Our robotics club enters a national cup in which robots play miniature rugby in 90-second matches. We need a wheeled, autonomous robot that picks a ball off the floor, carries it and shoots it.

1. One robot, for one season, played indoors on painted board.
2. Contest rules: at the start, a string drawn round the robot may measure at most 1,200 mm. Height is at most 350 mm.
3. The ball is a foam rugby ball, 46 mm across, 72 mm long and about 20 g. It lies on the floor. The lifting gear must also take 0.2 kg, for heavier practice balls.
4. From reaching a ball to being ready to shoot: 3 s at most.
5. The 20 g ball must leave at 3 m/s or more.
6. Drive at 0.5 m/s or more, and turn on the spot. A full-force stop must not topple the robot, even with a ball in its pick-up.
7. On-board 12 V supply, good for five matches between charges.
8. A red stop button on top must cut all drives and survive a slap of 150 N. The control electronics stay on. Nothing that is raised may fall when the power is cut.
9. A damaged wheel must be changed between matches, in 5 minutes, with hand tools and without opening the body.
10. One member carries it to the table: 9 kg at most.
11. Materials, bought parts and outside work should stay within EUR 2,000. Members' own hours are not counted.

Choice of processes and suppliers is open.

---

## What the string and the ball demand

The string is the hardest limit. A mouth fixed ahead of the body for a 72 mm ball would use 2 × 72 = 144 mm of it. The pick-up must therefore fold inside the outline at the start.

The load cases are a 0.2 kg ball at full reach, a full-force stop with the head out, and a 150 N slap on the button. I plan with 7 kg in all.

## Four choices of layout

| Question | Chosen | Rejected |
|---|---|---|
| Reaching the ball | Head on a parallelogram of four bars; it stays level | Fixed mouth: costs 144 mm of string. Single swinging arm: turns the head through the whole lift angle |
| Driving | Two driven wheels, two ball castors behind | Steered axle: cannot turn on the spot |
| Shooting | Spring, drawn back by a servo | Solenoid: 3 m/s for about 0.1 kg of ball and plunger takes 0.45 J over 40 mm, or 11 N on average, and its pull is weakest at the start |
| Frame | Stock angles, sawn and drilled | One folded tub: a misplaced hole scraps the whole tub, not one length of angle |

The batteries stand outside the head, above the wheels. Their middle is 5 mm ahead of the axle, so they load the driven wheels. Two M6 tie rods in cross tubes clamp the side frames together and carry the lift.

## Wheels that drop out

A 100 rpm gearmotor on a 110 mm wheel gives π × 0.11 × 100/60 = 0.58 m/s. Mounted straight on the motor, the wheel would hang 29.5 mm beyond the motor's boss on a 6 mm shaft. Half the weight, 34 N, then bends it at 47 MPa standing still, and a knock multiplies that.

So each wheel has an 8 mm shoulder screw in two 608 bearings. The inner bearing takes 34 × 39.5/7 = 192 N, against a static rating of about 1.3 kN. An Oldham coupling brings in the torque and allows the motor 1 mm of offset. With the shoulder screw drawn, the wheel slides down along the coupling's slot and out through the base plate.

## Head, gate and scoop

The bars are 164 mm between pivots and swing 72°. The head goes 164 × sin 72° = 156 mm forward and 113 mm down. The gate's scoop then sweeps in under the ball, less than 3 mm above the floor, and closes toward a fixed jaw. About 20 mm stays open between them, too little for a 46 mm ball. With the head up, the gate opens and the ball slides into the barrel's cradle.

The lift motor has a self-locking worm, so the head stays where it is without power. Its 1 N m is less than the lift needs, hence a 26-tooth pinion on a 52-tooth gear.

The gate's servo has no such lock. A split acetal block on the left head side therefore grips the gate's pin, which is longer there. With 300 N on each half and a friction of 0.25 assumed, it brakes with 2 × 300 × 0.25 × 0.002 = 0.3 N m, at 9 MPa on the pin. One screw, reached from the front, sets it. Acetal creeps under load, so the setting must be checked between matches.

## Barrel and spring

The barrel is PVC pipe with a 50 mm bore, which leaves 2 mm round the ball. It tilts 20° up, so the ball settles back against the piston.

The spring pushes with 38 N cocked and 3.5 N fired: (38 + 3.5)/2 × 0.04 = 0.83 J. A finger on the servo draws a catch disc back and slips off its rim just past dead centre. Some energy is lost there. I estimate 3.9 m/s for the 20 g ball, to be tested.

## What each axis needs and has

| Axis | Needed | Available |
|---|---|---|
| Wheel | 0.19 N m each, for 1 m/s² at 7 kg | 0.35 rated, 0.6 peak, as the driver board limits it |
| Lift | 1.26 N m: 0.75 kg of head, gate and ball plus 0.15 kg of bars, at 72° | 1.9 rated, 3.8 peak |
| Gate | 0.55 N m: 0.2 kg of ball at the scoop's tip, taken 120 mm from the axis, 0.17 kg of gate hanging 10 mm behind it, and 0.3 N m of brake | 0.66 rated, 2 peak |
| Kicker | 0.53 N m: 28.5 N on an 18.5 mm lever | 0.66 rated, 2 peak |

At the lift's peak torque the drive bar bends at 35 MPa beside the gear screws, far below its yield. The gate's link is a parallelogram with 24 mm cranks, so the servo's torque reaches the gate one to one.

## Stopping without toppling

At their full torque, the drives would brake with 2 × 1.2/0.055 = 44 N. That is 0.56 to 0.64 g for 8 to 7 kg. The castors lift, so two skids ahead of the axle wait 1 mm above the floor. Over these I estimate tipping at about 0.67 g with the head out. That margin is thin. So the driver board holds each wheel motor to half its stall current, 1.05 A, reversing included: 22 N, or 0.28 to 0.32 g. The tipping point must still be tested. The 0.6 N m left at each wheel is still ample for driving off.

## Materials and processes for a single robot

No piece justifies a mould or a die.

| Pieces | Material | Process, and what it asks |
|---|---|---|
| Rails, uprights, shelves, head sides, bars | aluminium 6063-T6 | Sawn and drilled in jigs: stock sections |
| Base plate, deck, cover, head lid, gate frame | aluminium 5052-H32 | Laser, then folded where needed: inside radius of one thickness |
| Hubs, bearing blocks, posts, lift gear | aluminium 6061-T6 | Sawn, turned or milled; gear teeth cut last |
| Skids, coupling discs, saddles, piston, guide, wheel cheeks, gate brake | acetal | Turned or milled: where they slide, they need no grease |
| Pivot sleeves, catch disc | free-cutting steel 11SMnPb30 | Turned |
| Lift pinion | brass C360 | Turned, teeth cut |
| Barrel | PVC | Pipe, sawn and milled open |
| Gate panel, windows, jaw pane | polycarbonate | Routed |
| Kicker spring; buffer | spring steel; natural rubber | Coiled; laser-cut |
| Four circuit boards | FR4 | Etched and soldered |

Motors, servos, scooter wheels, bearings, plastic bushes, castors, sensors, switches and fasteners are bought.

## Supply, stop circuit and cables

Two sealed 6 V, 5 Ah lead-acid batteries in series are heavy but cheap, and the mass limit allows them. With everything stalled, wheels, lift and servos take 2 × 1.05 + 2.7 + 2.7 = 7.5 A, or 0.19 Ah a match. The button opens the coil of a 30 A relay, which cuts motors and servos only.

The head's cables run down two bars. The servo's leads leave their bar across the pivot's axis, where the lift only twists them. The home switch's cable slides 25 mm through a grommet, so it needs a loose bight below.

## Assembly and service

The base plate takes the motors, castors, rails, bumper and saddles. The pivot frame, with bars and lift motor, is lowered between the rails. Side frames and tie rods follow, then barrel, kicker, rack, head and covers. Batteries and wheels go in last. A gearmotor comes out only after the pivot frame is lifted; I accept that, because wheels fail more often.

## Check against the brief

The tests of toppling, of the gate's brake and of the finger's parking place hold up the release, and so do the thicker bracket for the button and the costing.

1. One robot, indoors: met; no moulds or dies. That it lasts the season isn't shown: finger and catch disc must first be run through a season's shots.
2. String: front 300 + left 293 + rear 307 + right 298 = 1,198 mm, over lens, rod ends and fuse holder. That is only 2 mm inside the limit, and sawing and folding may add as much: to be tested after assembly. If it is over, the fuse holder must move inside the outline, which wins nearly 4 mm. Height is 286 mm of 350 with the button released: met.
3. Ball and 0.2 kg: met on torque. A ball lying across the scoop may be pinched and stall the gate. From its end the ball looks as wide as high, from its side 72/46 = 1.6 times as wide. So the controller drives round it until the camera shows it round, and then up to it end-on. That costs match time, and is to be tested.
4. Ready to shoot: about 1.6 s of the 3 s is movement at rated speeds. Driving round a ball that lies across comes on top; to be tested.
5. Shot: 3.9 m/s estimated; to be tested.
6. Speed 0.58 m/s, for 0.5 needed, and turning on the spot: met. Toppling: to be tested. The skids may touch at floor joints; if they catch there, they must be turned shorter.
7. Five matches: the drives take 0.94 Ah of 5 Ah, even with everything stalled throughout, and the 5 W of electronics about 0.06 Ah. At that current perhaps half of the 5 Ah is usable, which still suffices. Met, with the main switch off between matches.
8. Stop: the relay cuts the drives, met. A slap on the middle of the button gives its bracket 150 × 25/39 = 96 MPa, and one on the outer rim 162 MPa. Only about 160 MPa of yield is guaranteed for 5052-H32, so the rim slap is a miss: the bracket must go from 3 to 4 mm sheet, which brings it down to 91 MPa. The thin cover under it is to be tested. The head holds by its worm. The gate holds by its brake and the cocked kicker only by friction in its servo, so both are to be tested. The brake's 0.3 N m must hold the gate open, and closed with a 0.2 kg ball, which takes more: 0.2 × 9.81 × 0.12 + 0.17 × 9.81 × 0.01 = 0.25 N m. Its servo then needs 0.55 of its rated 0.66 N m, so the brake may be set anywhere from 0.25 to 0.66 − 0.25 = 0.41 N m. The finger parks short of dead centre, so that a servo that gives way lets the spring down instead of firing. Its switch faces the pin's place at dead centre and comes on a little before; the controller stops the servo then, or a set moment later. Even letting the spring down would push a loaded ball out over the muzzle, so the finger must park close enough for the servo's friction to hold. At 10° short, the spring turns it back with 38 × 0.021 × sin 10° = 0.14 N m. How close it must park, and how far the servo overruns, is to be tested.
9. Wheel: one screw, from outside, frees each with its hub, and three more part it from the hub; the time is to be tested.
10. Mass: 7 kg estimated, perhaps 8; to be weighed.
11. Cost: not costed, so the EUR 2,000 isn't shown; bought parts, materials and outside work must be priced and added up before release. Stock sections, scooter wheels and lead-acid batteries serve it.

design.py (build123d, millimetres) builds the pieces and their assembly, and ends with product, the parts list, where each made piece names the folder of its shop programs. Its other words: bodies: what moves as one, the first standing still; joins: how the copies of a body hold; joints: a tree, each at 0 in the pose drawn; holds_by: the pair that keeps a setting, or hand, or load; stops: copies that meet at the end of a range; loops: pins that close a linkage; couples: gears, screws, belts and cables; followers: pushed along until they touch; rolls: how it runs on the floor; springs: their two ends; cables: drawn only; order: each copy with the way it comes from, and how far; show: about six seconds of the product at work; along: threaded on before the wire is fixed; yearly: how many are made in a year; spec: the ratings, loads, sizes and flows of such a product; drives: what moves each axis; tools: tool points with their payload. Part 1 of 4:

FILE: design.py
"""A two-wheeled competition robot that picks up a small rugby ball, lays it in a barrel and shoots it out with a spring."""
import math
from typing import NamedTuple

from build123d import *


X, Y, Z = Vector(1, 0, 0), Vector(0, 1, 0), Vector(0, 0, 1)
RIGHT, LEFT = 1, -1
SIDES = (RIGHT, LEFT)
UP, DOWN = (Align.CENTER, Align.CENTER, Align.MIN), (Align.CENTER, Align.CENTER, Align.MAX)
CLEARANCE = {2: 2.4, 3: 3.4, 4: 4.5, 5: 5.5, 6: 6.6}
PITCH = {2: 0.4, 3: 0.5, 4: 0.7, 5: 0.8, 6: 1}
LEAD_IN = 0.4  # chamfer at the mouth of a seat
EDGE_BREAK = 0.3  # milled on the open edges of both bumpers and the cover, which are too long for the tumbler
WALL, THICK_WALL = 2, 3  # of the light and the heavy sections and sheets

# Chassis
HALF, DEPTH, GROUND = 150, 294, 10.5  # the depth keeps the outline, with nuts and fuse holder, within the contest's starting perimeter of 1200
BUMPER_H, BUMPER_W = 40, 30
LENS_Z, LENS_D, LENS_THREAD, LENS_HOLE = 37, 16, 12, 13  # M12 x 0.5 board lens mount
LENS_PLATE_W, LENS_PLATE_T = 36, 0.5
RAIL_Z, RAIL_H, RAIL_W, RAIL_END = GROUND + WALL, 55, 20, DEPTH - 4
RAIL_BOLT_X, BUMPER_BOLT_Y, RAIL_BOLT_Y = 139, (10, 23), (165, DEPTH - 20)
BASE_Z, BASE_HALF, BASE_FRONT = RAIL_Z + WALL, HALF - 3, 3
FLOOR_Z = BASE_Z + THICK_WALL  # top of the base plate
SKIN = HALF + WALL  # outer face of the uprights and the rear bumper
UPRIGHT_Y, UPRIGHT_W, UPRIGHT_D, UPRIGHT_Z, UPRIGHT_TOP = 11, 18, 30, 40, 152
SIDE_UPRIGHT_Y, SIDE_UPRIGHT_W = 111, 40
SHELF_Z, SHELF_LEG = 112, 40
SHELF_FRONT, SHELF_END = UPRIGHT_Y + WALL, SIDE_UPRIGHT_Y + SIDE_UPRIGHT_W
SHELF_SCREW_Y, SHELF_SCREW_Z = (20, 142), (127, 146)
REAR_BUMPER_Y, REAR_BUMPER_Z, REAR_BUMPER_H = 203, 20, 45
REAR_BOLT, REAR_SCREW = (212, 51), (DEPTH - 12, 29)
WINDOW_SLEEVES = {"rear bolt": (5.3, 10), "rear screw": (3.2, 6)}  # bore and outside; they take the bolts' force past the polycarbonate
BASE_WINDOWS = [(-74, 194, 60, 76), (88, 194, 32, 76), (0, 262, 110, 32)]  # x, y, width and length
SKID_X, SKID_Y, SKID_D, SKID_CHAMFER, SKID_GAP = 60, 40, 16, 2, 1
ROD_Y, ROD_Z, ROD_THREAD, ROD_L = (19, 145), 52, 6, 319
TUBE_D, TUBE_WALL, TUBE_L = 10, 1.5, 2 * (HALF - WALL)
NOTCH_R = 3  # inside corners of milled notches
RAIL_NOTCH = (SHELF_FRONT + NOTCH_R / 2, UPRIGHT_Z - RAIL_Z - NOTCH_R / 2)

# Wheel drives
AXLE_Y, WHEEL_X, WHEEL_D, WHEEL_W, CORE_D = 82, 105, 110, 26, 72
AXLE_Z = WHEEL_D / 2
WHEEL_BORE, WHEEL_WEB, CORE_W, CORE_RIM, SPOKES, SPOKE_GAP, WHEEL_PCD = 22, 18, 24, 4, 12, 9, 40  # a scooter wheel, with a seat for a 608 bearing in each face
CHEEK_X, CHEEK_D, CHEEK_T, CHEEK_L = WHEEL_X + CORE_W / 2, 86, 4, 10
CHEEK_BOSS, CHEEK_RECESS, CHEEK_BORE = 60, 50, 16.1
WHEEL_SLOT_AT, WHEEL_SLOT = (86, 29.5), (44.5, 113.5)
WHEEL_DROP = -Z.rotate(Axis.X, 6)  # with its axle drawn, a wheel comes out this way, through the base plate and past the bumper's foot
MOTOR_X, MOTOR_D, MOTOR_GEARS, MOTOR_CAN, MOTOR_CAN_L, MOTOR_ENCODER = 69.5, 37, 24, 34.5, 30.8, 13
MOTOR_OFF, MOTOR_RING, MOTOR_BOSS, MOTOR_BOSS_H = 7, 31, 12, 6
MOTOR_SHAFT, MOTOR_SHAFT_L, MOTOR_FLAT, MOTOR_FLAT_L = 6, 21, 5.5, 12
MOTOR_BRACKET_H, MOTOR_BRACKET_W, MOTOR_BRACKET_L, MOTOR_FOOT = 50, 16, 40, (10, 12)
# An Oldham coupling of motor hub, disc and wheel hub lets the motor stand up to 1 off the wheel's axis
COUPLING_D, COUPLING_BORE, COUPLING_GAP, TONGUE_SLOT, TONGUE_W, TONGUE_H, DISC_T = 25, 8, 0.25, 10, 9.95, 3, 4.5
MOTOR_HUB_X, MOTOR_HUB_L, MOTOR_HUB_BORE, MOTOR_HUB_SET = 76, 7, 6.02, 4.5
DISC_X = MOTOR_HUB_X + MOTOR_HUB_L + COUPLING_GAP
HUB_X = DISC_X + DISC_T + COUPLING_GAP
HUB_FLANGE, HUB_SHANK, SPIGOT_D, SPIGOT_L, HUB_SEAT, HUB_SEAT_L, HUB_THREAD_L = 48, 16, 21.95, 6.5, 8.02, 12.5, 12
AXLE_D, AXLE_L, AXLE_THREAD, AXLE_THREAD_L, AXLE_HEAD, AXLE_SPACER = 8, 30, 6, 11, (12, 2.5), (8.2, 12, 5)
BEARING_D, BEARING_W, BEARING_RING = 22, 7, 12.5  # 608
BLOCK_L, BLOCK_H, BLOCK_T, BLOCK_SCREW, BLOCK_MOUTH, BLOCK_THROAT = 58, 28, 18, 23, 18, 14
BEARING_X = HALF - WALL - 2 * BEARING_W
CASTOR_X, CASTOR_Y, CASTOR_PCD, CASTOR_RIM, CASTOR_RIM_T, CASTOR_CUP, CASTOR_BALL, CASTOR_OUT = 90, 262, 36, 46, 2, 24, 15, 9.5
SHIM_T = BASE_Z - CASTOR_OUT

# Batteries
BATTERY_W, BATTERY_H, BATTERY_L, BATTERY_LID, BATTERY_R, BATTERY_Y = 50, 80, 102, 14, 2, 26
BATTERY_X, BATTERY_Z = HALF - WALL - BATTERY_W / 2, SHELF_Z + WALL
BATTERY_MARKS, BATTERY_CORNER_MARKS = 52, (42, 68)
POLE_X, POLE_Z, POLE_L = 16, 70, 7
STRAP_Z, STRAP_W, STRAP_T = {RIGHT: 134, LEFT: 140}, 3.6, 1.2

# Pivot frame
ROD_BLOCK_X, ROD_BLOCK_W, ROD_BLOCK_H, ROD_BLOCK_L, ROD_BLOCK_LEAD, ROD_BLOCK_SCREW, ROD_BLOCK_BORE = 76, 14, 18, 24, 7, 11, 10.1
CHANNEL_X, CHANNEL_Z, CHANNEL_Y, CHANNEL_END = 59, 59, 14, 164
LEG_LONG, LEG_SHORT = 35, 25  # the heavy angle of the channel brackets, head sides and gate servo's bracket
CHANNEL_NOTCH, CHANNEL_NOTCH_H, CHANNEL_NOTCH_R = (58, 144), 10, 4.5
CHANNEL_GROMMET, CHANNEL_GROMMET_HOLE = (-75, 46), 12
CHANNEL_FACE = CHANNEL_X + THICK_WALL
TAB_Y, TAB_LEG, TAB_L, TAB_SCREW, TAB_SCREW_Z, STOP_X = 62, 15, 18, 4.5, 85, 70
TAB_TOP = CHANNEL_Z + LEG_LONG

# Lift
FRONT_PIVOT, REAR_PIVOT, LINK, LIFT_RANGE = (20, 72), (129, 86), 164, 72
BAR_X, BAR_T, BAR_W, BAR_END = 65, 6, 10, 6
BUSH, GATE_BUSH = (5, 7, 5, 11, 1), (4, 5.5, 4, 9.5, 0.75)  # bore, outside, length, flange, flange thickness
JOURNAL, SLEEVE_BORE, COLLAR_D, END_PLAY = 4.95, 3.2, 9, 0.2
MODULE, GEAR_TEETH, PINION_TEETH, GEAR_T, BACKLASH = 1, 52, 26, 6, 0.1
MESH_ANGLE = 90 - 5 * 360 / GEAR_TEETH  # five teeth back from the drive bar
PINION_HUB, PINION_HUB_L, PINION_BORE = 18, 10, 8.02
GEAR_SCREWS = (11, 18.5)  # along the bar from its pivot
MESH = MODULE * (GEAR_TEETH + PINION_TEETH) / 2
PINION = (REAR_PIVOT[0] + MESH * math.cos(math.radians(MESH_ANGLE)), REAR_PIVOT[1] + MESH * math.sin(math.radians(MESH_ANGLE)))
LIFT_PLATE_Y, LIFT_PLATE_Z, LIFT_PLATE_SIZE, LIFT_BOLT_Y, LIFT_BOLT_Z = 86, 70, (87, 103), (94, 158), 78
BACKSTOP, BACKSTOP_Z = (4.3, 8, 15), 166  # the spacer that the drive bar stands against when upright: bore, outside and length

# Worm gear motor of the lift: it holds the head wherever the power is cut
WORM_BOX, WORM_END, WORM_HOLES, WORM_THREAD, WORM_BOSS, WORM_BOSS_H = (58, 40, 33), 18, (48, 30), 6, 13, 1
WORM_CAN, WORM_CAN_L, WORM_SHAFT, WORM_SHAFT_L, WORM_FLAT, WORM_FLAT_L = 31.5, 52, 8, 15, 7, 12
WORM_MID = WORM_END - WORM_BOX[0] / 2
WORM_SCREWS = [(WORM_MID + u * WORM_HOLES[0] / 2, v * WORM_HOLES[1] / 2) for u in SIDES for v in SIDES]

# Standard-size servo with a 25-tooth spline
SERVO_L, SERVO_W, SERVO_EARS, SERVO_EAR_T, SERVO_HOLES, SERVO_UP, SERVO_DOWN, SERVO_AXIS = 40.4, 20, 54.5, 2.5, (49.5, 10), 10, 26.7, 10.1
SERVO_BOSS, SERVO_SPLINE = 11.6, 5.9
SERVO_MID = SERVO_L / 2 - SERVO_AXIS
SERVO_WINDOW, SERVO_WINDOW_R, SERVO_LEAD = (SERVO_L + 0.6, SERVO_W + 0.6), 1.6, 5
HORN_FACE, HORN_T, HORN_D, HORN_PCD, HORN_MOUTH = 17.5, 3, 20, 14, 6.5
SERVO_BRACKET_L, SERVO_DROP, SERVO_BRACKET_SCREW = 62, 17, (16, 20)

# Head
HEAD_HALF, HEAD_Y, HEAD_END, HEAD_TOP = 59, 6, 141, 267
TOP_RAIL_Y, TOP_RAIL_W, TOP_RAIL_H, TOP_RAIL_SCREW, LIP_SCREW_Z = 29, 15, 10, (42, 20), 273.5
LID_END, LID_SCREW_X, LID_SCREW_Y, LID_GROMMET = 103, 48, (56, 92), (21, 60)
HEAD_TIE_AT, HEAD_TIE_W, HEAD_TIE_H = (47, 118), 8, 4
# The ball is a foam rugby ball 46 across and 72 long, which lies in the barrel's bore of 50
JAW_Y, JAW_Z, JAW_LEAN, JAW_W = 101, 126.5, 16, 46
JAW_ROOT, JAW_SIDE, JAW_FLARE, JAW_WINDOW, JAW_PANE_W = 50, (40, 50), 22, 34, 44  # the flared sides steer the ball over the cradle
SCOOP_W, SCOOP_T, SCOOP_L, SCOOP_SLOPE, SCOOP_Z, SCOOP_FLANGE, SCOOP_SCREW = 36, 1.5, 67, 30, 167.5, 18, (10, 178)
GATE_AXIS, GATE_RANGE = (11, 256), (0, 105)
GATE_HALF, HEADER_H, HEADER_T, HEADER_SCREW = 55, 12, 8, 39
PANEL_T, PANEL_R, PANEL_Z, PANEL_Y = 3, 1, 136.5, GATE_AXIS[0] + HEADER_T / 2
FRAME_Y, FRAME_TOP, FRAME_FALL, EDGING_W, EAR_X = PANEL_Y + PANEL_T, 261, 6, 24, -52
FRAME_HOLE, FRAME_HOLE_Z, EDGING_HOLE = 2.5, 148.5, (31, 168.5)
GATE_PIN, GATE_PIN_L, GATE_PIN_HOLE = 4, 12, 3.98
GATE_BRAKE, GATE_BRAKE_BORE, GATE_BRAKE_SLIT, GATE_BRAKE_SCREW, GATE_BRAKE_PINCH, BRAKE_PIN_L = (9, 16, 20), 4.04, 1, 7, 6, 22  # its screws lie below and above the gate's axis
CRANK, CRANK_ANGLE, GATE_SERVO = 24, 40, (58, HEAD_TOP - SERVO_DROP)
CRANK_TIP = (CRANK * math.cos(math.radians(CRANK_ANGLE)), -CRANK * math.sin(math.radians(CRANK_ANGLE)))
LINK_T, LINK_W, LINK_HOLE, LINK_COLLAR = 4, 10, 5, 1
GATE_LINK_X = EAR_X + WALL + LINK_COLLAR
GATE_HORN_X = GATE_LINK_X + LINK_T + LINK_COLLAR + END_PLAY / 2
SWITCH_AT, SWITCH_SIZE, SWITCH_PITCH, PAD_T = (38.05, 256), (19.8, 10.2, 6.4), 9.5, 5
STRIKER_T, STRIKER_Z, STRIKER_TOP, STRIKER_SCREW_Z = 4, 218, 266, (222, 229)  # it meets the lever 30 from the bar's pivot: 0.5 a degree of lift
LEVER_AT, LEVER_L, LEVER_PRESSED, LEVER_FREE = (-8.6, 7.6, SWITCH_SIZE[2] / 2), 24, 4, 12.5
TIE_Z = {"left front": (174,), "right rear": (228, 140)}

# Barrel and kicker
MUZZLE, BARREL_TILT, BARREL_D, BARREL_WALL, BARREL_L, CRADLE_L, NOSE_L = Vector(0, 42, 111.5), 20, 60, 5, 100, 54, 20
BARREL = Plane(origin=MUZZLE, x_dir=Vector(0, 1, 0).rotate(Axis.X, -BARREL_TILT), z_dir=Z.rotate(Axis.X, -BARREL_TILT))  # x runs back along the bore
SADDLE_T, SADDLE_FOOT, BARREL_ACCESS = 12, 14, 9
SADDLES = {"front": (57, 72, 82, 28), "rear": (109, 45, 64, 83.5)}  # y, width, top, and the barrel screw's distance from the muzzle
# The finger's pin draws the catch disc back against the spring, and slips off its rim just past dead centre.
# Places (AT) are measured along the bore from the muzzle, with the spring cocked
PISTON_AT, PISTON_D, PISTON_L, PISTON_STEM, PISTON_WEB, PISTON_RECESS, PISTON_SOCKET = 58, 32, 14, 18, 5.5, (8, 4.5), 8.05  # the jaw passes over it at any point of its stroke
STROKE, OVERDRAW, KICKER_ROD_D = 40, 1, 8
GUIDE_AT, GUIDE_W, GUIDE_L, GUIDE_BORE, GUIDE_POCKET, GUIDE_BOLTS, GUIDE_BOLT_DROP = 102, 28, 44, 8.1, (23, 6), (127, 141), 8.5
GUIDE_BRACKET_Y, GUIDE_BRACKET_L, GUIDE_BRACKET_W, GUIDE_BRACKET_H, GUIDE_FOOT = 166, 28, 18, 50, (11, 8)
SPRING_WIRE, SPRING_D, SPRING_COILS, SPRING_FREE = 1.6, 22, 9, 80
BUFFER, CATCH_D, CATCH_T, CATCH_HOLE = (8.2, 16, 10), 35, 3, 4.1
FINGER, FINGER_T, FINGER_W, FINGER_ROOT, FINGER_RISE, FINGER_PIN, FINGER_PIN_L, FINGER_PIN_HOLE = 21, 5, 14, 24, 11, 5, 16, 4.98
FINGER_X = BUFFER[1] / 2 + 1 + FINGER_PIN_L  # its face on the servo's horn
KICKER_BRACKET_Y, KICKER_BRACKET_L, KICKER_BRACKET_W, KICKER_BRACKET_H, KICKER_FOOT = 215, 46, 22, 88, (14, 15)
SPRING_AT, SPRING_L = PISTON_AT + PISTON_L, GUIDE_AT + GUIDE_POCKET[1] - PISTON_AT - PISTON_L
KICKER_ROD_AT, BUFFER_AT = PISTON_AT + PISTON_RECESS[1] + PISTON_WEB, GUIDE_AT + GUIDE_L + STROKE
CATCH_AT = BUFFER_AT + BUFFER[2]
FINGER_TIP = BARREL.from_local_coords((CATCH_AT - FINGER_PIN / 2, 0, FINGER_RISE))
KICKER = FINGER_TIP - BARREL.x_dir * FINGER

# Sensors
RANGER_SIZE, RANGER_Y, RANGER_Z, RANGER_SCREW = (13, 24, 28), 42, 78, (4, 7)
BARRIER_SIZE, BARRIER_Y, BARRIER_Z, BARRIER_SCREW_Z, BEAM_Z = (9, 14, 42), 75, 71, (76, 88), 109
CAMERA_W, CAMERA_T, CAMERA_SCREW, FOCUS = 22, 11, 8, 0.5  # the lens is free to turn in and out by FOCUS
CAMERA_BRACKET_L, CAMERA_BRACKET_W, CAMERA_BRACKET_H, CAMERA_FOOT = 30, 20, 25, (9, 14.5)
PROBE_D, PROBE_PITCH, PROBE_L, PROBE_GAP, PROBE_NUT = 8, 1, 40, 1, (13, 4)  # the proximity switch comes on just before dead centre, where the controller parks the finger

# Rack
POST, POST_X, POST_Y = 10, 115, (185, DEPTH - 11)
COVER_T, COVER_TOP, COVER_LIP, COVER_Y, COVER_END, COVER_HALF = 1.5, 212, 15, 176, DEPTH - 1, HALF - 0.5
COVER_GAP = COVER_T + WALL + 0.5  # each window stands between a side lip and the ends of the other two
POST_TOP, RACK_HALF = COVER_TOP - COVER_T, POST_X + POST / 2
DECK_Z, DECK_LIP, DECK_SCREW_Z = 122, 18, 133
DECK_Y, DECK_END = POST_Y[0] + POST / 2, POST_Y[1] - POST / 2
BRACE_Z, BRACE_H, BRACE_HOLE = 107, 20, 4.5
HARNESS_X, HARNESS_W, HARNESS_D, HARNESS_HOLE = (-74, 66), 16, 6.5, 4.5
FLOOR_TIE_AT, LEAD_TIE_X, LEAD_TIE_H = Vector(-52, 118, BASE_Z), (-96, 37, 98), 5.5
LINK_FUSE, LINK_FUSE_Z = (POST, 14, 34), 150  # in the lead between the batteries, tied to the left front post
TAB_GRIP, PLUG_L, BATTERY_TAB, RELAY_TAB = 6, 20, 4.8, 6.3  # push-on terminals to DIN 46247
BACK_Z, BACK_H, BACK_SCREW_Z, ROCKER_AT, JACK_AT = 162, 68, (146, 186), (70, 165), (-20, 172)
ROCKER_CUT, ROCKER_TABS, ROCKER_L, JACK_HOLE = (19.2, 13), (0, 7), 20, 6.2
WINDOW_Y, WINDOW_END, WINDOW_Z, WINDOW_TOP, WINDOW_EAR = COVER_Y - 1, DEPTH - 5, 20, 208, 20
GROMMET_HOLE, COVER_GROMMETS, DECK_GROMMET = 16, ((7, 274), (78, 232)), (30, DECK_END - 16)
GROMMET_BARB = 1  # the tapered lower lip of a push-in grommet, beyond its hole
BUTTON_AT, BUTTON_D, BUTTON_HOLE, BUTTON_TRAVEL = Vector(93, 195, 263), 34, 22.3, 4  # 22 mm panel hole of IEC 60947-5-1
MAST_X, MAST_W, MAST_FOOT, MAST_END, MAST_SCREW, MAST_HOLE, MAST_HOLE_Z, MAST_BEND = 68, 32, 46.5, 112, (52, 8), 6, (231, 250), 4
MAST_TIE_Z, MAST_TIE_D = 224, 3
RELAY_AT, RELAY_W, RELAY_H, RELAY_LUG, RELAY_TABS, RELAY_TAB_L = Vector(7, 220, COVER_TOP), 26, 25, 20, (14, 10), 11
FUSE_AT, FUSE_D, FUSE_L, FUSE_LUG, FUSE_LUG_T = Vector(161, 229, 99), 21, 54, (18, (21, 33)), 2.5
STRIP_AT, STRIP_SIZE, STRIP_SCREW, STRIP_FOOT = Vector(HALF - 2 * WALL, 204, 138), (14, 18, 56), 24, 4
DRIVER_BRACKET_Y, DRIVER_BRACKET_H, DRIVER_BRACKET_W, DRIVER_FOOT_X = 218, 60, 18, (57, 95)

# Boards: size, and the plane of the solder side with z toward the parts
BOARD_T, BOARD_HOLE, BOARD_INSET, STANDOFF, TALL_STANDOFF, STUD = 1.6, 3.2, 4, 10, 20, 8
BOARDS = {
    "Sensor board": ((71, 46), Plane(origin=(0, SADDLES["front"][0] - SADDLE_T / 2 - STANDOFF - BOARD_T, 54), x_dir=-X, z_dir=Y)),
    "Driver board": ((80, 52), Plane(origin=(65, DRIVER_BRACKET_Y - STANDOFF, 158), x_dir=X, z_dir=-Y)),
    "Controller board": ((98, 70), Plane(origin=(-3, 217, POST_TOP - TALL_STANDOFF), x_dir=X, z_dir=-Z)),  # its parts hang down
    "Regulator board": ((100, 74), Plane(origin=(-55, (DECK_Y + DECK_END) / 2, DECK_Z + WALL + STANDOFF))),
}
SOCKETS = {  # the middle of each row of pins on its board, and the way that its mouth faces
    "Sensor board": {
        "right ranger": (-29, 2, -X), "right barrier": (-29, -7.5, -X), "left ranger": (29, 2, X), "left barrier": (29, -7.5, X),
        "camera": (0, -16.5, -Y), "controller": (25, -16.5, -Y)},
    "Driver board": {"supply": (-34, -4, -X), "controller": (0, 20, Z), "lift motor": (-16, -14.5, Z), "left motor": (5, -14.5, Z), "right motor": (26, -14.5, Z)},
    "Controller board": {
        "sensors": (-39.5, 12, -X), "home switch": (-39.5, -10, -X), "gate servo": (39.5, -16, X), "driver": (20, 25.5, Y), "programmer": (-12, 23, Y),
        "supply": (-26, -21, -Y), "start jack": (-6, -25.5, -Y), "kicker servo": (10, -25.5, -Y), "kicker switch": (26, -27, -Y)},
    "Regulator board": {
        "drives": (44, -23, X), "relay contact": (44, -11.5, X), "relay coil": (44, 0, X), "stop button": (44, 11.5, X), "battery": (44, 23, X), "controller": (-4, 31, Z)},
}
TERMINAL_PITCH = 5.08
SENSOR_BOARD_HOLES = [(x, y) for x in (-12, 12) for y in (-19, 1)]

# Where the origins of the frame pieces lie; for a handed piece, those of the right one
BUMPER_AT = Vector(0, 0, GROUND)
RAIL_AT = Vector(HALF, 0, RAIL_Z)
BASE_AT = Vector(0, 0, BASE_Z)
CAMERA_BRACKET_AT = Vector(0, WALL + FOCUS + CAMERA_T, FLOOR_Z)
REAR_BUMPER_AT = Vector(0, DEPTH, REAR_BUMPER_Z)
UPRIGHT_AT = Vector(SKIN, UPRIGHT_Y, UPRIGHT_Z)
SIDE_UPRIGHT_AT = Vector(HALF + WALL / 2, SIDE_UPRIGHT_Y, UPRIGHT_Z)
SHELF_AT = Vector(HALF, SHELF_FRONT, SHELF_Z)
MOTOR_BRACKET_AT = Vector(MOTOR_X, AXLE_Y, FLOOR_Z)
BLOCK_AT = Vector(HALF - WALL, AXLE_Y, AXLE_Z)
CHANNEL_AT = Vector(CHANNEL_X, 0, CHANNEL_Z)
TAB_AT = Vector(CHANNEL_FACE, TAB_Y, TAB_TOP)
LIFT_PLATE_AT = Vector(-CHANNEL_X, LIFT_PLATE_Y, LIFT_PLATE_Z)
GUIDE_BRACKET_AT = Vector(GUIDE_W / 2, GUIDE_BRACKET_Y, FLOOR_Z)
KICKER_BRACKET_AT = Vector(FINGER_X + HORN_FACE, KICKER_BRACKET_Y, FLOOR_Z)
STRIKER_AT = Vector(BAR_X + BAR_T / 2, FRONT_PIVOT[0] + BAR_W / 2, STRIKER_Z)
SCOOP_AT = Vector(0, FRAME_Y + WALL, SCOOP_Z)
JAW_ON = Plane(origin=(0, JAW_Y, JAW_Z), x_dir=X, z_dir=Z.rotate(Axis.X, -JAW_LEAN))  # the middle of its lower edge, with z up along it
HEAD_SIDE_AT = Vector(HEAD_HALF, HEAD_Y, HEAD_TOP)
LID_AT = Vector(0, TOP_RAIL_Y, HEAD_TOP)
GATE_AT = Vector(0, *GATE_AXIS)
GATE_BRAKE_AT = GATE_AT - X * HEAD_HALF
DECK_AT = Vector(0, DECK_Y, DECK_Z)
BRACE_AT = Vector(0, POST_Y[0] - POST / 2, BRACE_Z)
COVER_AT = Vector(0, COVER_Y, COVER_TOP)
BACK_AT = Vector(0, POST_Y[1] + POST / 2, BACK_Z)
WINDOW_AT = Vector(HALF - 1.5 * WALL, WINDOW_Y, WINDOW_Z)
MAST_AT = Vector(MAST_X, BUTTON_AT.Y, COVER_TOP)
DRIVER_BRACKET_AT = Vector(BOARDS["Driver board"][1].origin.X, DRIVER_BRACKET_Y, DECK_Z + WALL)
SADDLE_AT = {end: Vector(0, size[0], FLOOR_Z) for end, size in SADDLES.items()}

# Servos: the underside of the ears, with z along the output and the long end of the case at -x
GATE_SERVO_ON = Plane(origin=(GATE_HORN_X + HORN_FACE, *GATE_SERVO), x_dir=-Y, z_dir=-X)
KICKER_SERVO_ON = Plane(origin=KICKER + X * KICKER_BRACKET_AT.X, x_dir=-Z, z_dir=-X)
GATE_BRACKET_AT = GATE_SERVO_ON.origin + Y * SERVO_MID + Z * SERVO_DROP
FINGER_ON = Plane(origin=KICKER + X * FINGER_X, x_dir=BARREL.x_dir, z_dir=-X)
LIFT_MOTOR_ON = Plane(origin=(THICK_WALL - CHANNEL_X, *PINION), x_dir=-Z, z_dir=-X)
PINION_ON = Plane(origin=(-BAR_X - BAR_T, *PINION), x_dir=Vector(0, *REAR_PIVOT) - Vector(0, *PINION), z_dir=-X)
GEAR_ON = Plane(origin=(-BAR_X - BAR_T, *REAR_PIVOT), x_dir=Z, z_dir=-X)
EAR_PIN, HORN_PIN = (Vector(0, y + CRANK_TIP[0], z + CRANK_TIP[1]) for y, z in (GATE_AXIS, GATE_SERVO))

# Pivot sleeves: collar and journal lengths
SLEEVES = {
    "Low sleeve": (BAR_X - BUSH[4] - CHANNEL_FACE, BUSH[4] + BAR_T + END_PLAY),
    "Drive sleeve": (BAR_X - BUSH[4] - CHANNEL_FACE, 2 * BUSH[4] + BAR_T + GEAR_T + END_PLAY),
    "High sleeve": (BAR_X - BUSH[4] - HEAD_HALF, BUSH[4] + BAR_T + END_PLAY),
    "Link sleeve": (LINK_COLLAR, LINK_T + END_PLAY),
}
LINK_STACK = sum(SLEEVES["Link sleeve"])

# Fasteners: standard, then head diameter or width across flats, head height and key for each thread
HEADS = {
    "Button": ("ISO7380", {3: (5.7, 1.65, 2), 4: (7.6, 2.2, 2.5)}),
    "Cap": ("ISO4762", {3: (5.5, 3, 2.5), 4: (7, 4, 3)}),
    "Pan": ("ISO7045", {2: (4, 1.6, 0), 3: (5.6, 2.4, 0)}),
    "Countersunk": ("ISO10642", {3: (6.72, 1.86, 2)}),
    "Hex": ("ISO4017", {4: (7, 2.8, 0), 5: (8, 3.5, 0)}),
    "Set": ("ISO4026", {4: (4, 0, 2)}),
    "Slotted": ("slotted cheese head screw ISO 1207", {3: (5.5, 2, 0), 4: (7, 2.6, 0)}),
}
NUTS = {3: (5.5, 2.4), 4: (7, 3.2), 5: (8, 4.7), 6: (10, 5.2)}  # ISO 4032: across flats, height
INSERTS = {3: 1.6, 4: 1.8, 5: 1.5}  # ISO 10511: height of the nylon ring
WASHERS = {"Washer M3": (3.2, 7, 0.5), "Large washer M3": (3.2, 9, 0.8), "Large washer M5": (5.3, 15, 1), "Washer M6": (6.4, 12, 1.6)}
STOP_HEAD = HEADS["Hex"][1][4]
STOP_TOP = REAR_PIVOT[1] + (REAR_PIVOT[0] - TAB_Y - STOP_HEAD[0] / 2) / math.tan(math.radians(LIFT_RANGE)) - BAR_W / 2 / math.sin(math.radians(LIFT_RANGE))


class Fixing(NamedTuple):
    """Like screws: the points that they bear on, the way that their heads face, and the nut behind the grip, if any."""
    screw: str
    seats: list
    way: Vector
    nut: str = ""
    grip: float = 0
    washer: str = ""
    nut_washer: str = ""


def sided(point, side):
    point = Vector(point)
    return Vector(side * point.X, point.Y, point.Z)


def facing(point, way, along=None):
    return Plane(origin=point, z_dir=way, x_dir=along).location


def handed(name, fixing):
    return {f"{name} right": fixing, f"{name} left": fixing._replace(seats=[sided(p, LEFT) for p in fixing.seats], way=sided(fixing.way, LEFT))}


def ring(diameter, count, start=0):
    return [(diameter / 2 * math.cos(a), diameter / 2 * math.sin(a)) for a in (math.radians(start + 360 * k / count) for k in range(count))]


def corners(width, height):
    return [(u * width / 2, v * height / 2) for u in (-1, 1) for v in (-1, 1)]


def board_holes(name):
    width, height = BOARDS[name][0]
    return SENSOR_BOARD_HOLES if name == "Sensor board" else corners(width - 2 * BOARD_INSET, height - 2 * BOARD_INSET)


def on_board(name, height):
    return [BOARDS[name][1].from_local_coords((u, v, height)) for u, v in board_holes(name)]


def servo_ears(on, height):
    return [on.from_local_coords((u - SERVO_MID, v, height)) for u, v in corners(*SERVO_HOLES)]


def in_barrel(at, across=0, up=0):
    return BARREL.from_local_coords((at, -across, up))


def wheel_plane(x, side=RIGHT):
    """On the wheel axis, with z pointing outward and x along the slot of the wheel hub."""
    return Plane(origin=(side * x, AXLE_Y, AXLE_Z), x_dir=WHEEL_DROP * side, z_dir=X * side)


def pivot_end(sleeve, face):
    return face + sum(SLEEVES[sleeve])


WHEEL_BOLTS = ring(WHEEL_PCD, 3, 90)

# Screws in tapped metal, the axles, the lens and the tie rods' nuts are set with threadlocker. A gearmotor takes under 3 mm of screw: more jams its gears.
FIX = {
    **handed("bumper", Fixing("Button screw M4x14", [(RAIL_BOLT_X, y, GROUND) for y in BUMPER_BOLT_Y], -Z, "Locknut M4", FLOOR_Z - GROUND)),
    **handed("rail", Fixing("Button screw M4x12", [(RAIL_BOLT_X, y, RAIL_Z) for y in RAIL_BOLT_Y], -Z, "Locknut M4", FLOOR_Z - RAIL_Z)),
    **handed("motor", Fixing("Button screw M3x6", [(MOTOR_X + THICK_WALL, AXLE_Y + u, AXLE_Z - MOTOR_OFF + v) for u, v in ring(MOTOR_RING, 6, 30) if abs(u) > 1], X, washer="Washer M3")),
    **handed("motor foot", Fixing("Button screw M4x12", [(MOTOR_X + MOTOR_FOOT[0], AXLE_Y + s * MOTOR_FOOT[1], BASE_Z) for s in SIDES], -Z, "Locknut M4", 2 * THICK_WALL)),
    **handed("hub", Fixing("Set screw M4x10", [wheel_plane(MOTOR_HUB_X + MOTOR_HUB_SET).from_local_coords((0, COUPLING_D / 2))], wheel_plane(0).y_dir)),
    **handed("wheel", Fixing("Cap screw M4x35", [wheel_plane(CHEEK_X + CHEEK_L - CHEEK_T).from_local_coords(p) for p in WHEEL_BOLTS], X)),
    **handed("block", Fixing("Cap screw M3x10", [(HALF, AXLE_Y + s * BLOCK_SCREW, ROD_Z) for s in SIDES], X)),
    **handed("castor", Fixing("Button screw M3x16", [(CASTOR_X + u, CASTOR_Y + v, CASTOR_OUT - CASTOR_RIM_T) for u, v in ring(CASTOR_PCD, 3, 90)], -Z, "Locknut M3", CASTOR_RIM_T + SHIM_T + THICK_WALL)),
    **handed("shelf front", Fixing("Countersunk screw M3x10", [(SKIN, SHELF_SCREW_Y[0], z) for z in SHELF_SCREW_Z], X, "Locknut M3", 2 * WALL)),
    **handed("shelf rear", Fixing("Button screw M3x10", [(SKIN, SHELF_SCREW_Y[1], z) for z in SHELF_SCREW_Z], X, "Locknut M3", 2 * WALL)),
    **handed("rear bolt", Fixing("Hex screw M5x16", [(SKIN, *REAR_BOLT)], X, "Locknut M5", 3 * WALL, nut_washer="Large washer M5")),
    **handed("rear screw", Fixing("Button screw M3x12", [(SKIN, *REAR_SCREW)], X, "Locknut M3", 3 * WALL, nut_washer="Large washer M3")),
    "skids": Fixing("Button screw M4x12", [(s * SKID_X, SKID_Y, FLOOR_Z) for s in SIDES], Z),
    **handed("rod block", Fixing("Set screw M4x6", [(ROD_BLOCK_X, y, ROD_Z - TUBE_D / 2 - 6) for y in ROD_Y], -Z)),
    **handed("channel", Fixing("Slotted screw M4x10", [(ROD_BLOCK_X, y + ROD_BLOCK_SCREW, CHANNEL_Z + THICK_WALL) for y in ROD_Y], Z)),
    **handed("tab", Fixing("Pan screw M3x5", [(CHANNEL_FACE + WALL, TAB_Y + s * TAB_SCREW, TAB_SCREW_Z) for s in SIDES], X)),
    **handed("stop", Fixing("Hex screw M4x12", [(STOP_X, TAB_Y, STOP_TOP - STOP_HEAD[1])], Z, "Nut M4", STOP_TOP - STOP_HEAD[1] - TAB_TOP + WALL)),
    **handed("ranger", Fixing("Pan screw M3x16", [(CHANNEL_X - RANGER_SIZE[0], RANGER_Y + RANGER_SCREW[0], RANGER_Z + s * RANGER_SCREW[1]) for s in SIDES], -X)),
    **handed("barrier", Fixing("Pan screw M3x12", [(CHANNEL_X - BARRIER_SIZE[0], BARRIER_Y, z) for z in BARRIER_SCREW_Z], -X)),
    **handed("front pivot", Fixing("Button screw M3x20", [(pivot_end("Low sleeve", CHANNEL_FACE), *FRONT_PIVOT)], X, "Locknut M3", pivot_end("Low sleeve", THICK_WALL), "Large washer M3")),
    "rear pivot right": Fixing("Button screw M3x20", [(pivot_end("Low sleeve", CHANNEL_FACE), *REAR_PIVOT)], X, "Locknut M3", pivot_end("Low sleeve", THICK_WALL), "Large washer M3"),
    "rear pivot left": Fixing("Button screw M3x30", [(-pivot_end("Drive sleeve", CHANNEL_FACE), *REAR_PIVOT)], -X, "Locknut M3", pivot_end("Drive sleeve", 2 * THICK_WALL), "Large washer M3"),
    **handed("top pivot", Fixing("Cap screw M3x16", [(pivot_end("High sleeve", HEAD_HALF), y, z + LINK) for y, z in (FRONT_PIVOT, REAR_PIVOT)], X, washer="Large washer M3")),
    "gear": Fixing("Button screw M3x12", [GEAR_ON.from_local_coords((r, 0, GEAR_T)) for r in GEAR_SCREWS], -X),
    "pinion": Fixing("Set screw M4x6", [PINION_ON.from_local_coords((-PINION_HUB / 2, 0, -PINION_HUB_L / 2))], -PINION_ON.x_dir),
    "lift motor": Fixing("Button screw M4x8", [LIFT_MOTOR_ON.from_local_coords((u, v, THICK_WALL)) for u, v in WORM_SCREWS], -X),
    "backstop": Fixing("Button screw M4x25", [(THICK_WALL - CHANNEL_X, REAR_PIVOT[0] + (BAR_W + BACKSTOP[1]) / 2, BACKSTOP_Z)], X, "Locknut M4", THICK_WALL + BACKSTOP[2]),
    "striker": Fixing("Pan screw M2x8", [(STRIKER_AT.X, STRIKER_AT.Y + STRIKER_T, z) for z in STRIKER_SCREW_Z], Y),
    "lift plate": Fixing("Button screw M3x12", [(-CHANNEL_FACE, y, LIFT_BOLT_Z) for y in LIFT_BOLT_Y], -X, "Locknut M3", 2 * THICK_WALL),
    "top rail": Fixing("Slotted screw M3x6", [(s * TOP_RAIL_SCREW[0], TOP_RAIL_SCREW[1], HEAD_TOP + WALL) for s in SIDES], Z, washer="Large washer M3"),
    "lip": Fixing("Slotted screw M3x10", [(0, TOP_RAIL_Y - WALL, LIP_SCREW_Z)], -Y, "Locknut M3", 2 * WALL, "Washer M3"),
    "lid": Fixing("Pan screw M3x5", [(s * LID_SCREW_X, y, HEAD_TOP + WALL) for s in SIDES for y in LID_SCREW_Y], Z),
    "gate bracket": Fixing("Pan screw M3x5", [GATE_BRACKET_AT + Vector(SERVO_BRACKET_SCREW[0], s * SERVO_BRACKET_SCREW[1], WALL) for s in SIDES], Z),
    "gate servo": Fixing("Pan screw M3x6", servo_ears(GATE_SERVO_ON, SERVO_EAR_T), -X, washer="Washer M3"),
    "header": Fixing("Slotted screw M4x20", [GATE_AT + Vector(s * HEADER_SCREW, -HEADER_T / 2, 0) for s in SIDES], -Y, "Locknut M4", HEADER_T + PANEL_T + WALL),
    "scoop": Fixing("Countersunk screw M3x10", [(s * SCOOP_SCREW[0], FRAME_Y, SCOOP_SCREW[1]) for s in SIDES], -Y, "Locknut M3", WALL + SCOOP_T),
    "ear pin": Fixing("Cap screw M3x14", [EAR_PIN + X * EAR_X], -X, "Locknut M3", WALL + LINK_STACK + WASHERS["Washer M3"][2]),
    "horn pin": Fixing("Button screw M3x10", [HORN_PIN + X * (GATE_HORN_X - LINK_STACK)], -X, washer="Washer M3"),
    "gate brake": Fixing("Button screw M3x12", [GATE_BRAKE_AT + Vector(-GATE_BRAKE[0], 0, -GATE_BRAKE_SCREW)], -X),
    "brake pinch": Fixing("Button screw M3x16", [GATE_BRAKE_AT + Vector(-GATE_BRAKE[0] / 2, -GATE_BRAKE[1] / 2, GATE_BRAKE_PINCH)], -Y),
    "home switch": Fixing("Pan screw M2x14", [(HEAD_HALF + PAD_T + SWITCH_SIZE[2], SWITCH_AT[0], SWITCH_AT[1] + s * SWITCH_PITCH / 2) for s in SIDES], X),  # they end inside the wall, clear of the gate
    "saddles": Fixing("Button screw M4x12", [(s * SADDLE_FOOT, at.Y, BASE_Z) for at in SADDLE_AT.values() for s in SIDES], -Z),
    "barrel": Fixing("Countersunk screw M3x12", [BARREL.from_local_coords((size[3], 0, BARREL_WALL - BARREL_D / 2 - 0.3)) for size in SADDLES.values()], BARREL.z_dir),
    **handed("guide foot", Fixing("Button screw M4x12", [GUIDE_BRACKET_AT + Vector(GUIDE_FOOT[0], s * GUIDE_FOOT[1], -THICK_WALL) for s in SIDES], -Z, "Locknut M4", 2 * THICK_WALL)),
    "guide": Fixing("Button screw M4x40", [in_barrel(at, GUIDE_W / 2 + THICK_WALL, -GUIDE_BOLT_DROP) for at in GUIDE_BOLTS], X, "Locknut M4", GUIDE_W + 2 * THICK_WALL),
    "piston": Fixing("Cap screw M4x16", [in_barrel(KICKER_ROD_AT - PISTON_WEB)], -BARREL.x_dir),
    "catch": Fixing("Button screw M4x12", [in_barrel(CATCH_AT + CATCH_T)], BARREL.x_dir),
    "kicker bracket": Fixing("Button screw M4x12", [KICKER_BRACKET_AT + Vector(KICKER_FOOT[0], s * KICKER_FOOT[1], -THICK_WALL) for s in SIDES], -Z, "Locknut M4", 2 * THICK_WALL),
    "kicker servo": Fixing("Pan screw M3x6", servo_ears(KICKER_SERVO_ON, SERVO_EAR_T), -X, washer="Washer M3"),
    "finger": Fixing("Button screw M3x8", [FINGER_ON.from_local_coords((u, v, FINGER_T)) for u, v in ring(HORN_PCD, 4, 45)], -X),
    "post feet": Fixing("Button screw M4x12", [(s * POST_X, y, BASE_Z) for y in POST_Y for s in SIDES], -Z),
    "cover": Fixing("Button screw M4x10", [(s * POST_X, y, COVER_TOP) for y in POST_Y for s in SIDES], Z),
    "deck front": Fixing("Button screw M3x10", [(s * POST_X, DECK_Y + WALL, DECK_SCREW_Z) for s in SIDES], Y),
    "deck rear": Fixing("Button screw M3x10", [(s * POST_X, DECK_END - WALL, DECK_SCREW_Z) for s in SIDES], -Y),
    "brace": Fixing("Button screw M3x10", [BRACE_AT + Vector(s * POST_X, -THICK_WALL, 0) for s in SIDES], -Y),
    "back": Fixing("Button screw M3x10", [(s * POST_X, BACK_AT.Y + WALL, z) for s in SIDES for z in BACK_SCREW_Z], Y),
    "driver bracket": Fixing("Button screw M3x10", [(x, DRIVER_BRACKET_Y + 11, DECK_Z + 2 * WALL) for x in DRIVER_FOOT_X], Z, "Locknut M3", 2 * WALL),
    "mast": Fixing("Button screw M3x10", [(MAST_SCREW[0], BUTTON_AT.Y + s * MAST_SCREW[1], COVER_TOP + THICK_WALL) for s in SIDES], Z, "Locknut M3", THICK_WALL + COVER_T),
    "relay": Fixing("Button screw M3x10", [RELAY_AT + Vector(-RELAY_LUG, 0, WALL)], Z, "Locknut M3", WALL + COVER_T),
    "fuse": Fixing("Button screw M3x10", [(HALF - WALL + FUSE_LUG_T, FUSE_AT.Y + FUSE_LUG[0], FUSE_AT.Z + z) for z in FUSE_LUG[1]], X, "Locknut M3", FUSE_LUG_T + WALL, nut_washer="Large washer M3"),
    "strip": Fixing("Button screw M3x12", [STRIP_AT + Vector(WALL, 0, s * STRIP_SCREW) for s in SIDES], X, "Locknut M3", STRIP_FOOT + WALL, "Washer M3"),
    "camera": Fixing("Pan screw M2x6", [(s * CAMERA_SCREW, CAMERA_BRACKET_AT.Y + WALL, LENS_Z) for s in SIDES], Y),
    "camera foot": Fixing("Pan screw M3x5", [CAMERA_BRACKET_AT + Vector(s * CAMERA_FOOT[0], CAMERA_FOOT[1], WALL) for s in SIDES], Z),
    "sensor board": Fixing("Pan screw M3x6", on_board("Sensor board", 0), -Y),
    "driver board": Fixing("Pan screw M3x6", on_board("Driver board", BOARD_T), -Y),
    "driver standoffs": Fixing("Pan screw M3x6", on_board("Driver board", -STANDOFF - WALL), Y),
    "regulator board": Fixing("Pan screw M3x6", on_board("Regulator board", BOARD_T), Z),
    "regulator standoffs": Fixing("Pan screw M3x6", on_board("Regulator board", -STANDOFF - WALL), -Z),
    "controller board": Fixing("Pan screw M3x6", on_board("Controller board", BOARD_T), -Z),
    "controller standoffs": Fixing("Pan screw M3x6", on_board("Controller board", -TALL_STANDOFF - COVER_T), Z),
}


# Features that many pieces share

def thread_of(screw):
    """Diameter and length from a name such as "Cap screw M3x10"."""
    return tuple(int(size) for size in screw.rpartition("M")[2].split("x"))


def bore(diameter, depth, points, way):
    """Holes that enter at these points, against the given way."""
    with Locations(*[facing(p, way) for p in points]):
        Cylinder(diameter / 2, depth, align=DOWN, mode=Mode.SUBTRACT)


def seat(diameter, depth, points, way):
    """Bores with a lead-in, for what is pressed or slid into them."""
    bore(diameter, depth, points, way)
    with Locations(*[facing(p, way) for p in points]):
        Cone(diameter / 2, diameter / 2 + LEAD_IN, LEAD_IN, align=DOWN, mode=Mode.SUBTRACT)


def holes(origin, *names, tapped=False, diameter=None):
    """Through holes for the named fixings, in a piece whose origin lies at the given point."""
    for fixing in (FIX[name] for name in names):
        d, length = thread_of(fixing.screw)
        bore(diameter or (d if tapped else CLEARANCE[d]), length + 10, [Vector(p) - origin for p in fixing.seats], fixing.way)


def countersinks(origin, name):
    head, sink, _ = HEADS["Countersunk"][1][thread_of(FIX[name].screw)[0]]
    with Locations(*[facing(Vector(p) - origin, FIX[name].way) for p in FIX[name].seats]):
        Cone(head / 2 - sink, head / 2, sink, align=DOWN, mode=Mode.SUBTRACT)


def blind_threads(d, depth, points, way):
    """Tapped holes, drilled three pitches deeper than the thread."""
    bore(d, depth, points, way)
    bore(d - PITCH[d], depth + 3 * PITCH[d], points, way)


def angle(width, height, wall):
    """Section of an angle with its heel at the origin; a negative size turns that leg round."""
    u, v = math.copysign(wall, width), math.copysign(wall, height)
    with BuildSketch() as section:
        Polygon((0, 0), (width, 0), (width, v), (u, v), (u, height), (0, height), align=None)
    return section.sketch


def folded(points, thickness, radius=None):
    """Section of a sheet whose middle runs through the points; its inside radius is one thickness unless given."""
    with BuildLine() as middle:
        FilletPolyline(*points, radius=(radius or thickness) + thickness / 2)
    one, two = (middle.wire().offset_2d(thickness / 2, side=side, closed=False) for side in (Side.LEFT, Side.RIGHT))
    ends = [Edge.make_line(end, min(two @ 0, two @ 1, key=lambda p: (p - end).length)) for end in (one @ 0, one @ 1)]
    return Face(Wire([*one.edges(), *two.edges(), *ends]))


def teeth(count, start):
    """Outline of an involute spur gear, 20 degrees, with the middle of a tooth at the start angle."""
    pitch, pressure = MODULE * count / 2, math.radians(20)
    base, tip, root = pitch * math.cos(pressure), pitch + MODULE, pitch - 1.25 * MODULE

    def flank(radius, side, turn):
        roll = math.acos(min(1, base / radius))
        half = (math.pi * MODULE / 2 - BACKLASH) / (2 * pitch) + math.tan(pressure) - pressure - math.tan(roll) + roll
        return radius * math.cos(turn + side * half), radius * math.sin(turn + side * half)

    step = 2 * math.pi / count
    with BuildSketch() as outline:
        with BuildLine():
            for turn in (math.radians(start) + k * step for k in range(count)):
                ThreePointArc(*(flank(r, -1, turn) for r in (root, pitch, tip)))
                RadiusArc(flank(tip, -1, turn), flank(tip, 1, turn), -tip)
                ThreePointArc(*(flank(r, 1, turn) for r in (tip, pitch, root)))
                RadiusArc(flank(root, 1, turn), flank(root, -1, turn + step), -root)
        make_face()
    return outline.sketch


def other_hand(piece):
    with BuildPart() as twin:
        mirror(piece, about=Plane.YZ)
    return twin.part


# Chassis

def make_bumper():
    with BuildPart() as bumper:
        extrude(Plane.YZ.offset(-HALF) * angle(BUMPER_W, BUMPER_H, WALL), 2 * HALF, dir=X)
        bore(LENS_HOLE, WALL, [Z * LENS_Z - BUMPER_AT], -Y)
        holes(BUMPER_AT, "bumper right", "bumper left")
    return bumper.part


def make_lens_plate():
    with BuildPart() as plate:
        with BuildSketch(Plane.XZ):
            Rectangle(LENS_PLATE_W, BUMPER_H, align=(Align.CENTER, Align.MIN))
            with Locations((0, LENS_Z - GROUND)):
                Circle(LENS_HOLE / 2, mode=Mode.SUBTRACT)
        extrude(amount=LENS_PLATE_T)
    return plate.part


def make_camera_bracket():
    with BuildPart() as bracket:
        extrude(Plane.YZ.offset(-CAMERA_BRACKET_L / 2) * angle(CAMERA_BRACKET_W, CAMERA_BRACKET_H, WALL), CAMERA_BRACKET_L, dir=X)
        holes(CAMERA_BRACKET_AT, "camera", "camera foot")
    return bracket.part


def make_right_rail():
    with BuildPart() as rail:
        extrude(Plane.XZ.offset(-WALL) * angle(-RAIL_W, RAIL_H, WALL), RAIL_END - WALL, dir=Y)
        with BuildSketch(Plane.YZ):  # the front upright stands in this notch
            with Locations(RAIL_NOTCH):
                RectangleRounded(RAIL_W, RAIL_H, NOTCH_R, align=(Align.MAX, Align.MIN))
        extrude(amount=-WALL, mode=Mode.SUBTRACT)
        bore(BLOCK_MOUTH, WALL, [(0, AXLE_Y, AXLE_Z - RAIL_Z)], X)
        bore(CLEARANCE[ROD_THREAD], WALL, [(0, y, ROD_Z - RAIL_Z) for y in ROD_Y], X)
        holes(RAIL_AT, "bumper right", "rail right", "block right", "rear bolt right", "rear screw right")
    return rail.part


def make_left_rail():
    return other_hand(make_right_rail())

def make_base_plate():
    with BuildPart() as base:
        with BuildSketch():
            with Locations((0, BASE_FRONT)):
                RectangleRounded(2 * BASE_HALF, RAIL_END - BASE_FRONT, 2, align=(Align.CENTER, Align.MIN))
            with Locations(*[(s * (WHEEL_SLOT_AT[0] + WHEEL_SLOT[0] / 2), WHEEL_SLOT_AT[1]) for s in SIDES]):
                RectangleRounded(*WHEEL_SLOT, 3, align=(Align.CENTER, Align.MIN), mode=Mode.SUBTRACT)
            for x, y, width, length in BASE_WINDOWS:
                with Locations((x, y)):
                    RectangleRounded(width, length, 8, mode=Mode.SUBTRACT)
            with Locations(*[(s * CASTOR_X, CASTOR_Y) for s in SIDES]):
                Circle(CASTOR_CUP / 2 + 0.5, mode=Mode.SUBTRACT)
        extrude(amount=THICK_WALL)
        holes(BASE_AT, "saddles", "post feet", "skids", "kicker bracket",
              *(f"{name} {side}" for name in ("bumper", "rail", "motor foot", "castor", "guide foot") for side in ("right", "left")))
        bore(HARNESS_HOLE, THICK_WALL, [FLOOR_TIE_AT - BASE_AT + X * s * (HARNESS_W + STRAP_T) / 2 for s in SIDES], -Z)
        holes(BASE_AT, "camera foot", tapped=True)
    return base.part


def make_rear_bumper():
    x, y = SKIN - WALL / 2, REAR_BUMPER_Y - DEPTH
    with BuildPart() as bumper:
        extrude(folded([(-x, y), (-x, -WALL / 2), (x, -WALL / 2), (x, y)], WALL), REAR_BUMPER_H, dir=Z)
        holes(REAR_BUMPER_AT, "rear bolt right", "rear bolt left", "rear screw right", "rear screw left")
    return bumper.part


def make_right_upright():
    with BuildPart() as upright:
        extrude(angle(-UPRIGHT_W, UPRIGHT_D, WALL), UPRIGHT_TOP - UPRIGHT_Z, dir=Z)
        bore(CLEARANCE[ROD_THREAD], WALL, [Vector(SKIN, ROD_Y[0], ROD_Z) - UPRIGHT_AT], X)
        holes(UPRIGHT_AT, "shelf front right")
        countersinks(UPRIGHT_AT, "shelf front right")
    return upright.part


def make_left_upright():
    return other_hand(make_right_upright())


def make_side_upright():
    with BuildPart() as upright:
        Box(WALL, SIDE_UPRIGHT_W, UPRIGHT_TOP - UPRIGHT_Z, align=(Align.CENTER, Align.MIN, Align.MIN))
        bore(CLEARANCE[ROD_THREAD], WALL, [Vector(SKIN, ROD_Y[1], ROD_Z) - SIDE_UPRIGHT_AT], X)
        holes(SIDE_UPRIGHT_AT, "shelf rear right")
    return upright.part


def make_right_shelf():
    with BuildPart() as shelf:
        extrude(Plane.XZ * angle(-SHELF_LEG, SHELF_LEG, WALL), SHELF_END - SHELF_FRONT, dir=Y)
        holes(SHELF_AT, "shelf front right", "shelf rear right")
    return shelf.part


def make_left_shelf():
    return other_hand(make_right_shelf())


def make_cross_tube():
    with BuildPart() as tube:
        with BuildSketch(Plane.YZ):
            Circle(TUBE_D / 2)
            Circle(TUBE_D / 2 - TUBE_WALL, mode=Mode.SUBTRACT)
        extrude(amount=TUBE_L / 2, both=True)
    return tube.part


def make_castor_shim():
    with BuildPart() as shim:
        with BuildSketch():
            Circle(CASTOR_RIM / 2 + 2)
            Circle(CASTOR_CUP / 2 + 0.25, mode=Mode.SUBTRACT)
            with PolarLocations(CASTOR_PCD / 2, 3):
                Circle(CLEARANCE[3] / 2, mode=Mode.SUBTRACT)
        extrude(amount=SHIM_T)
    return shim.part


def make_skid():
    height = BASE_Z - SKID_GAP
    with BuildPart() as skid:
        Cylinder(SKID_D / 2, height, align=UP)
        chamfer(skid.edges().group_by(Axis.Z)[0], SKID_CHAMFER)
        bore(4, height, [Z * height], Z)
    return skid.part


# Wheel drives

def make_motor_bracket():
    with BuildPart() as bracket:
        extrude(Plane.XZ.offset(MOTOR_BRACKET_L / 2) * angle(MOTOR_BRACKET_W, MOTOR_BRACKET_H, THICK_WALL), MOTOR_BRACKET_L, dir=Y)
        bore(MOTOR_BOSS + 0.3, THICK_WALL, [(THICK_WALL, 0, AXLE_Z - FLOOR_Z)], X)
        holes(MOTOR_BRACKET_AT, "motor right", "motor foot right")
    return bracket.part


def make_motor_hub():
    """Its tongue lies along y, in line with the set screw."""
    with BuildPart() as hub:
        Cylinder(COUPLING_D / 2, MOTOR_HUB_L + TONGUE_H, align=UP)
        with Locations(*[(s * (TONGUE_W + COUPLING_D) / 2, 0, MOTOR_HUB_L) for s in SIDES]):
            Box(COUPLING_D, COUPLING_D, TONGUE_H, align=UP, mode=Mode.SUBTRACT)
        seat(MOTOR_HUB_BORE, MOTOR_HUB_L + TONGUE_H, [(0, 0, 0)], -Z)
        bore(4, COUPLING_D / 2, [(0, COUPLING_D / 2, MOTOR_HUB_SET)], Y)
    return hub.part


def make_coupling_disc():
    """A slot along y for the motor hub, and a tongue along x for the wheel hub."""
    with BuildPart() as disc:
        Cylinder(COUPLING_D / 2, DISC_T + TONGUE_H, align=UP)
        Box(TONGUE_SLOT, COUPLING_D, TONGUE_H, align=UP, mode=Mode.SUBTRACT)
        with Locations(*[(0, s * (TONGUE_W + COUPLING_D) / 2, DISC_T) for s in SIDES]):
            Box(COUPLING_D, COUPLING_D, TONGUE_H, align=UP, mode=Mode.SUBTRACT)
        bore(COUPLING_BORE, DISC_T + TONGUE_H, [(0, 0, 0)], -Z)
    return disc.part


HUB_FLANGE_T, HUB_L = WHEEL_X - CORE_W / 2 - HUB_X, BEARING_X - AXLE_SPACER[2] - HUB_X
HUB_STEPS = [(HUB_FLANGE, HUB_FLANGE_T), (SPIGOT_D, HUB_FLANGE_T + SPIGOT_L), (HUB_SHANK, HUB_L)]  # diameter, and length from the coupling's end


def make_wheel_hub():
    with BuildPart() as hub:
        for diameter, length in HUB_STEPS:
            Cylinder(diameter / 2, length, align=UP)
        rims = hub.edges().filter_by(GeomType.CIRCLE)
        chamfer([e for e in rims if (round(2 * e.radius, 2), round(e.arc_center.Z, 2)) in HUB_STEPS[1:]], 0.5)
        Box(HUB_FLANGE, TONGUE_SLOT, TONGUE_H, align=UP, mode=Mode.SUBTRACT)
        seat(HUB_SEAT, HUB_SEAT_L, [Z * HUB_L], Z)
        bore(AXLE_THREAD, HUB_SEAT_L + HUB_THREAD_L, [Z * HUB_L], Z)
        bore(AXLE_THREAD - PITCH[AXLE_THREAD], HUB_L, [Z * HUB_L], Z)
        bore(4, HUB_FLANGE_T, [(u, v, HUB_FLANGE_T) for u, v in WHEEL_BOLTS], Z)
    return hub.part


def make_wheel_cheek():
    """Clamps the wheel to its hub, and carries the wheel's outer seat."""
    with BuildPart() as cheek:
        Cylinder(SPIGOT_D / 2, SPIGOT_L, align=DOWN)
        chamfer(cheek.edges().group_by(Axis.Z)[0], 0.5)
        Cylinder(CHEEK_BOSS / 2, CHEEK_L, align=UP)
        with Locations(Z * CHEEK_L):
            Cylinder(CHEEK_D / 2, CHEEK_T, align=DOWN)
        bore(CHEEK_RECESS, CHEEK_T, [Z * CHEEK_L], Z)
        bore(CHEEK_BORE, CHEEK_L + SPIGOT_L, [Z * CHEEK_L], Z)
        bore(CLEARANCE[4], CHEEK_L, [(u, v, CHEEK_L) for u, v in WHEEL_BOLTS], Z)
    return cheek.part


def make_bearing_block():
    with BuildPart() as block:
        Box(BLOCK_T, BLOCK_L, BLOCK_H, align=(Align.MAX, Align.CENTER, Align.CENTER))
        bore(BLOCK_THROAT, BLOCK_T, [(0, 0, 0)], X)
        seat(BEARING_D, 2 * BEARING_W, [(0, 0, 0)], X)
        holes(BLOCK_AT, "block right", tapped=True)
    return block.part


# Pivot frame and lift

def make_rod_block():
    top = CHANNEL_Z - ROD_Z
    with BuildPart() as block:
        with Locations((0, -ROD_BLOCK_LEAD, top)):
            Box(ROD_BLOCK_W, ROD_BLOCK_L, ROD_BLOCK_H, align=(Align.CENTER, Align.MIN, Align.MAX))
        seat(ROD_BLOCK_BORE, ROD_BLOCK_W, [X * ROD_BLOCK_W / 2], X)
        bore(4, ROD_BLOCK_H, [(0, ROD_BLOCK_SCREW, top)], Z)
        bore(4, ROD_BLOCK_H - top, [(0, 0, top - ROD_BLOCK_H)], -Z)
    return block.part
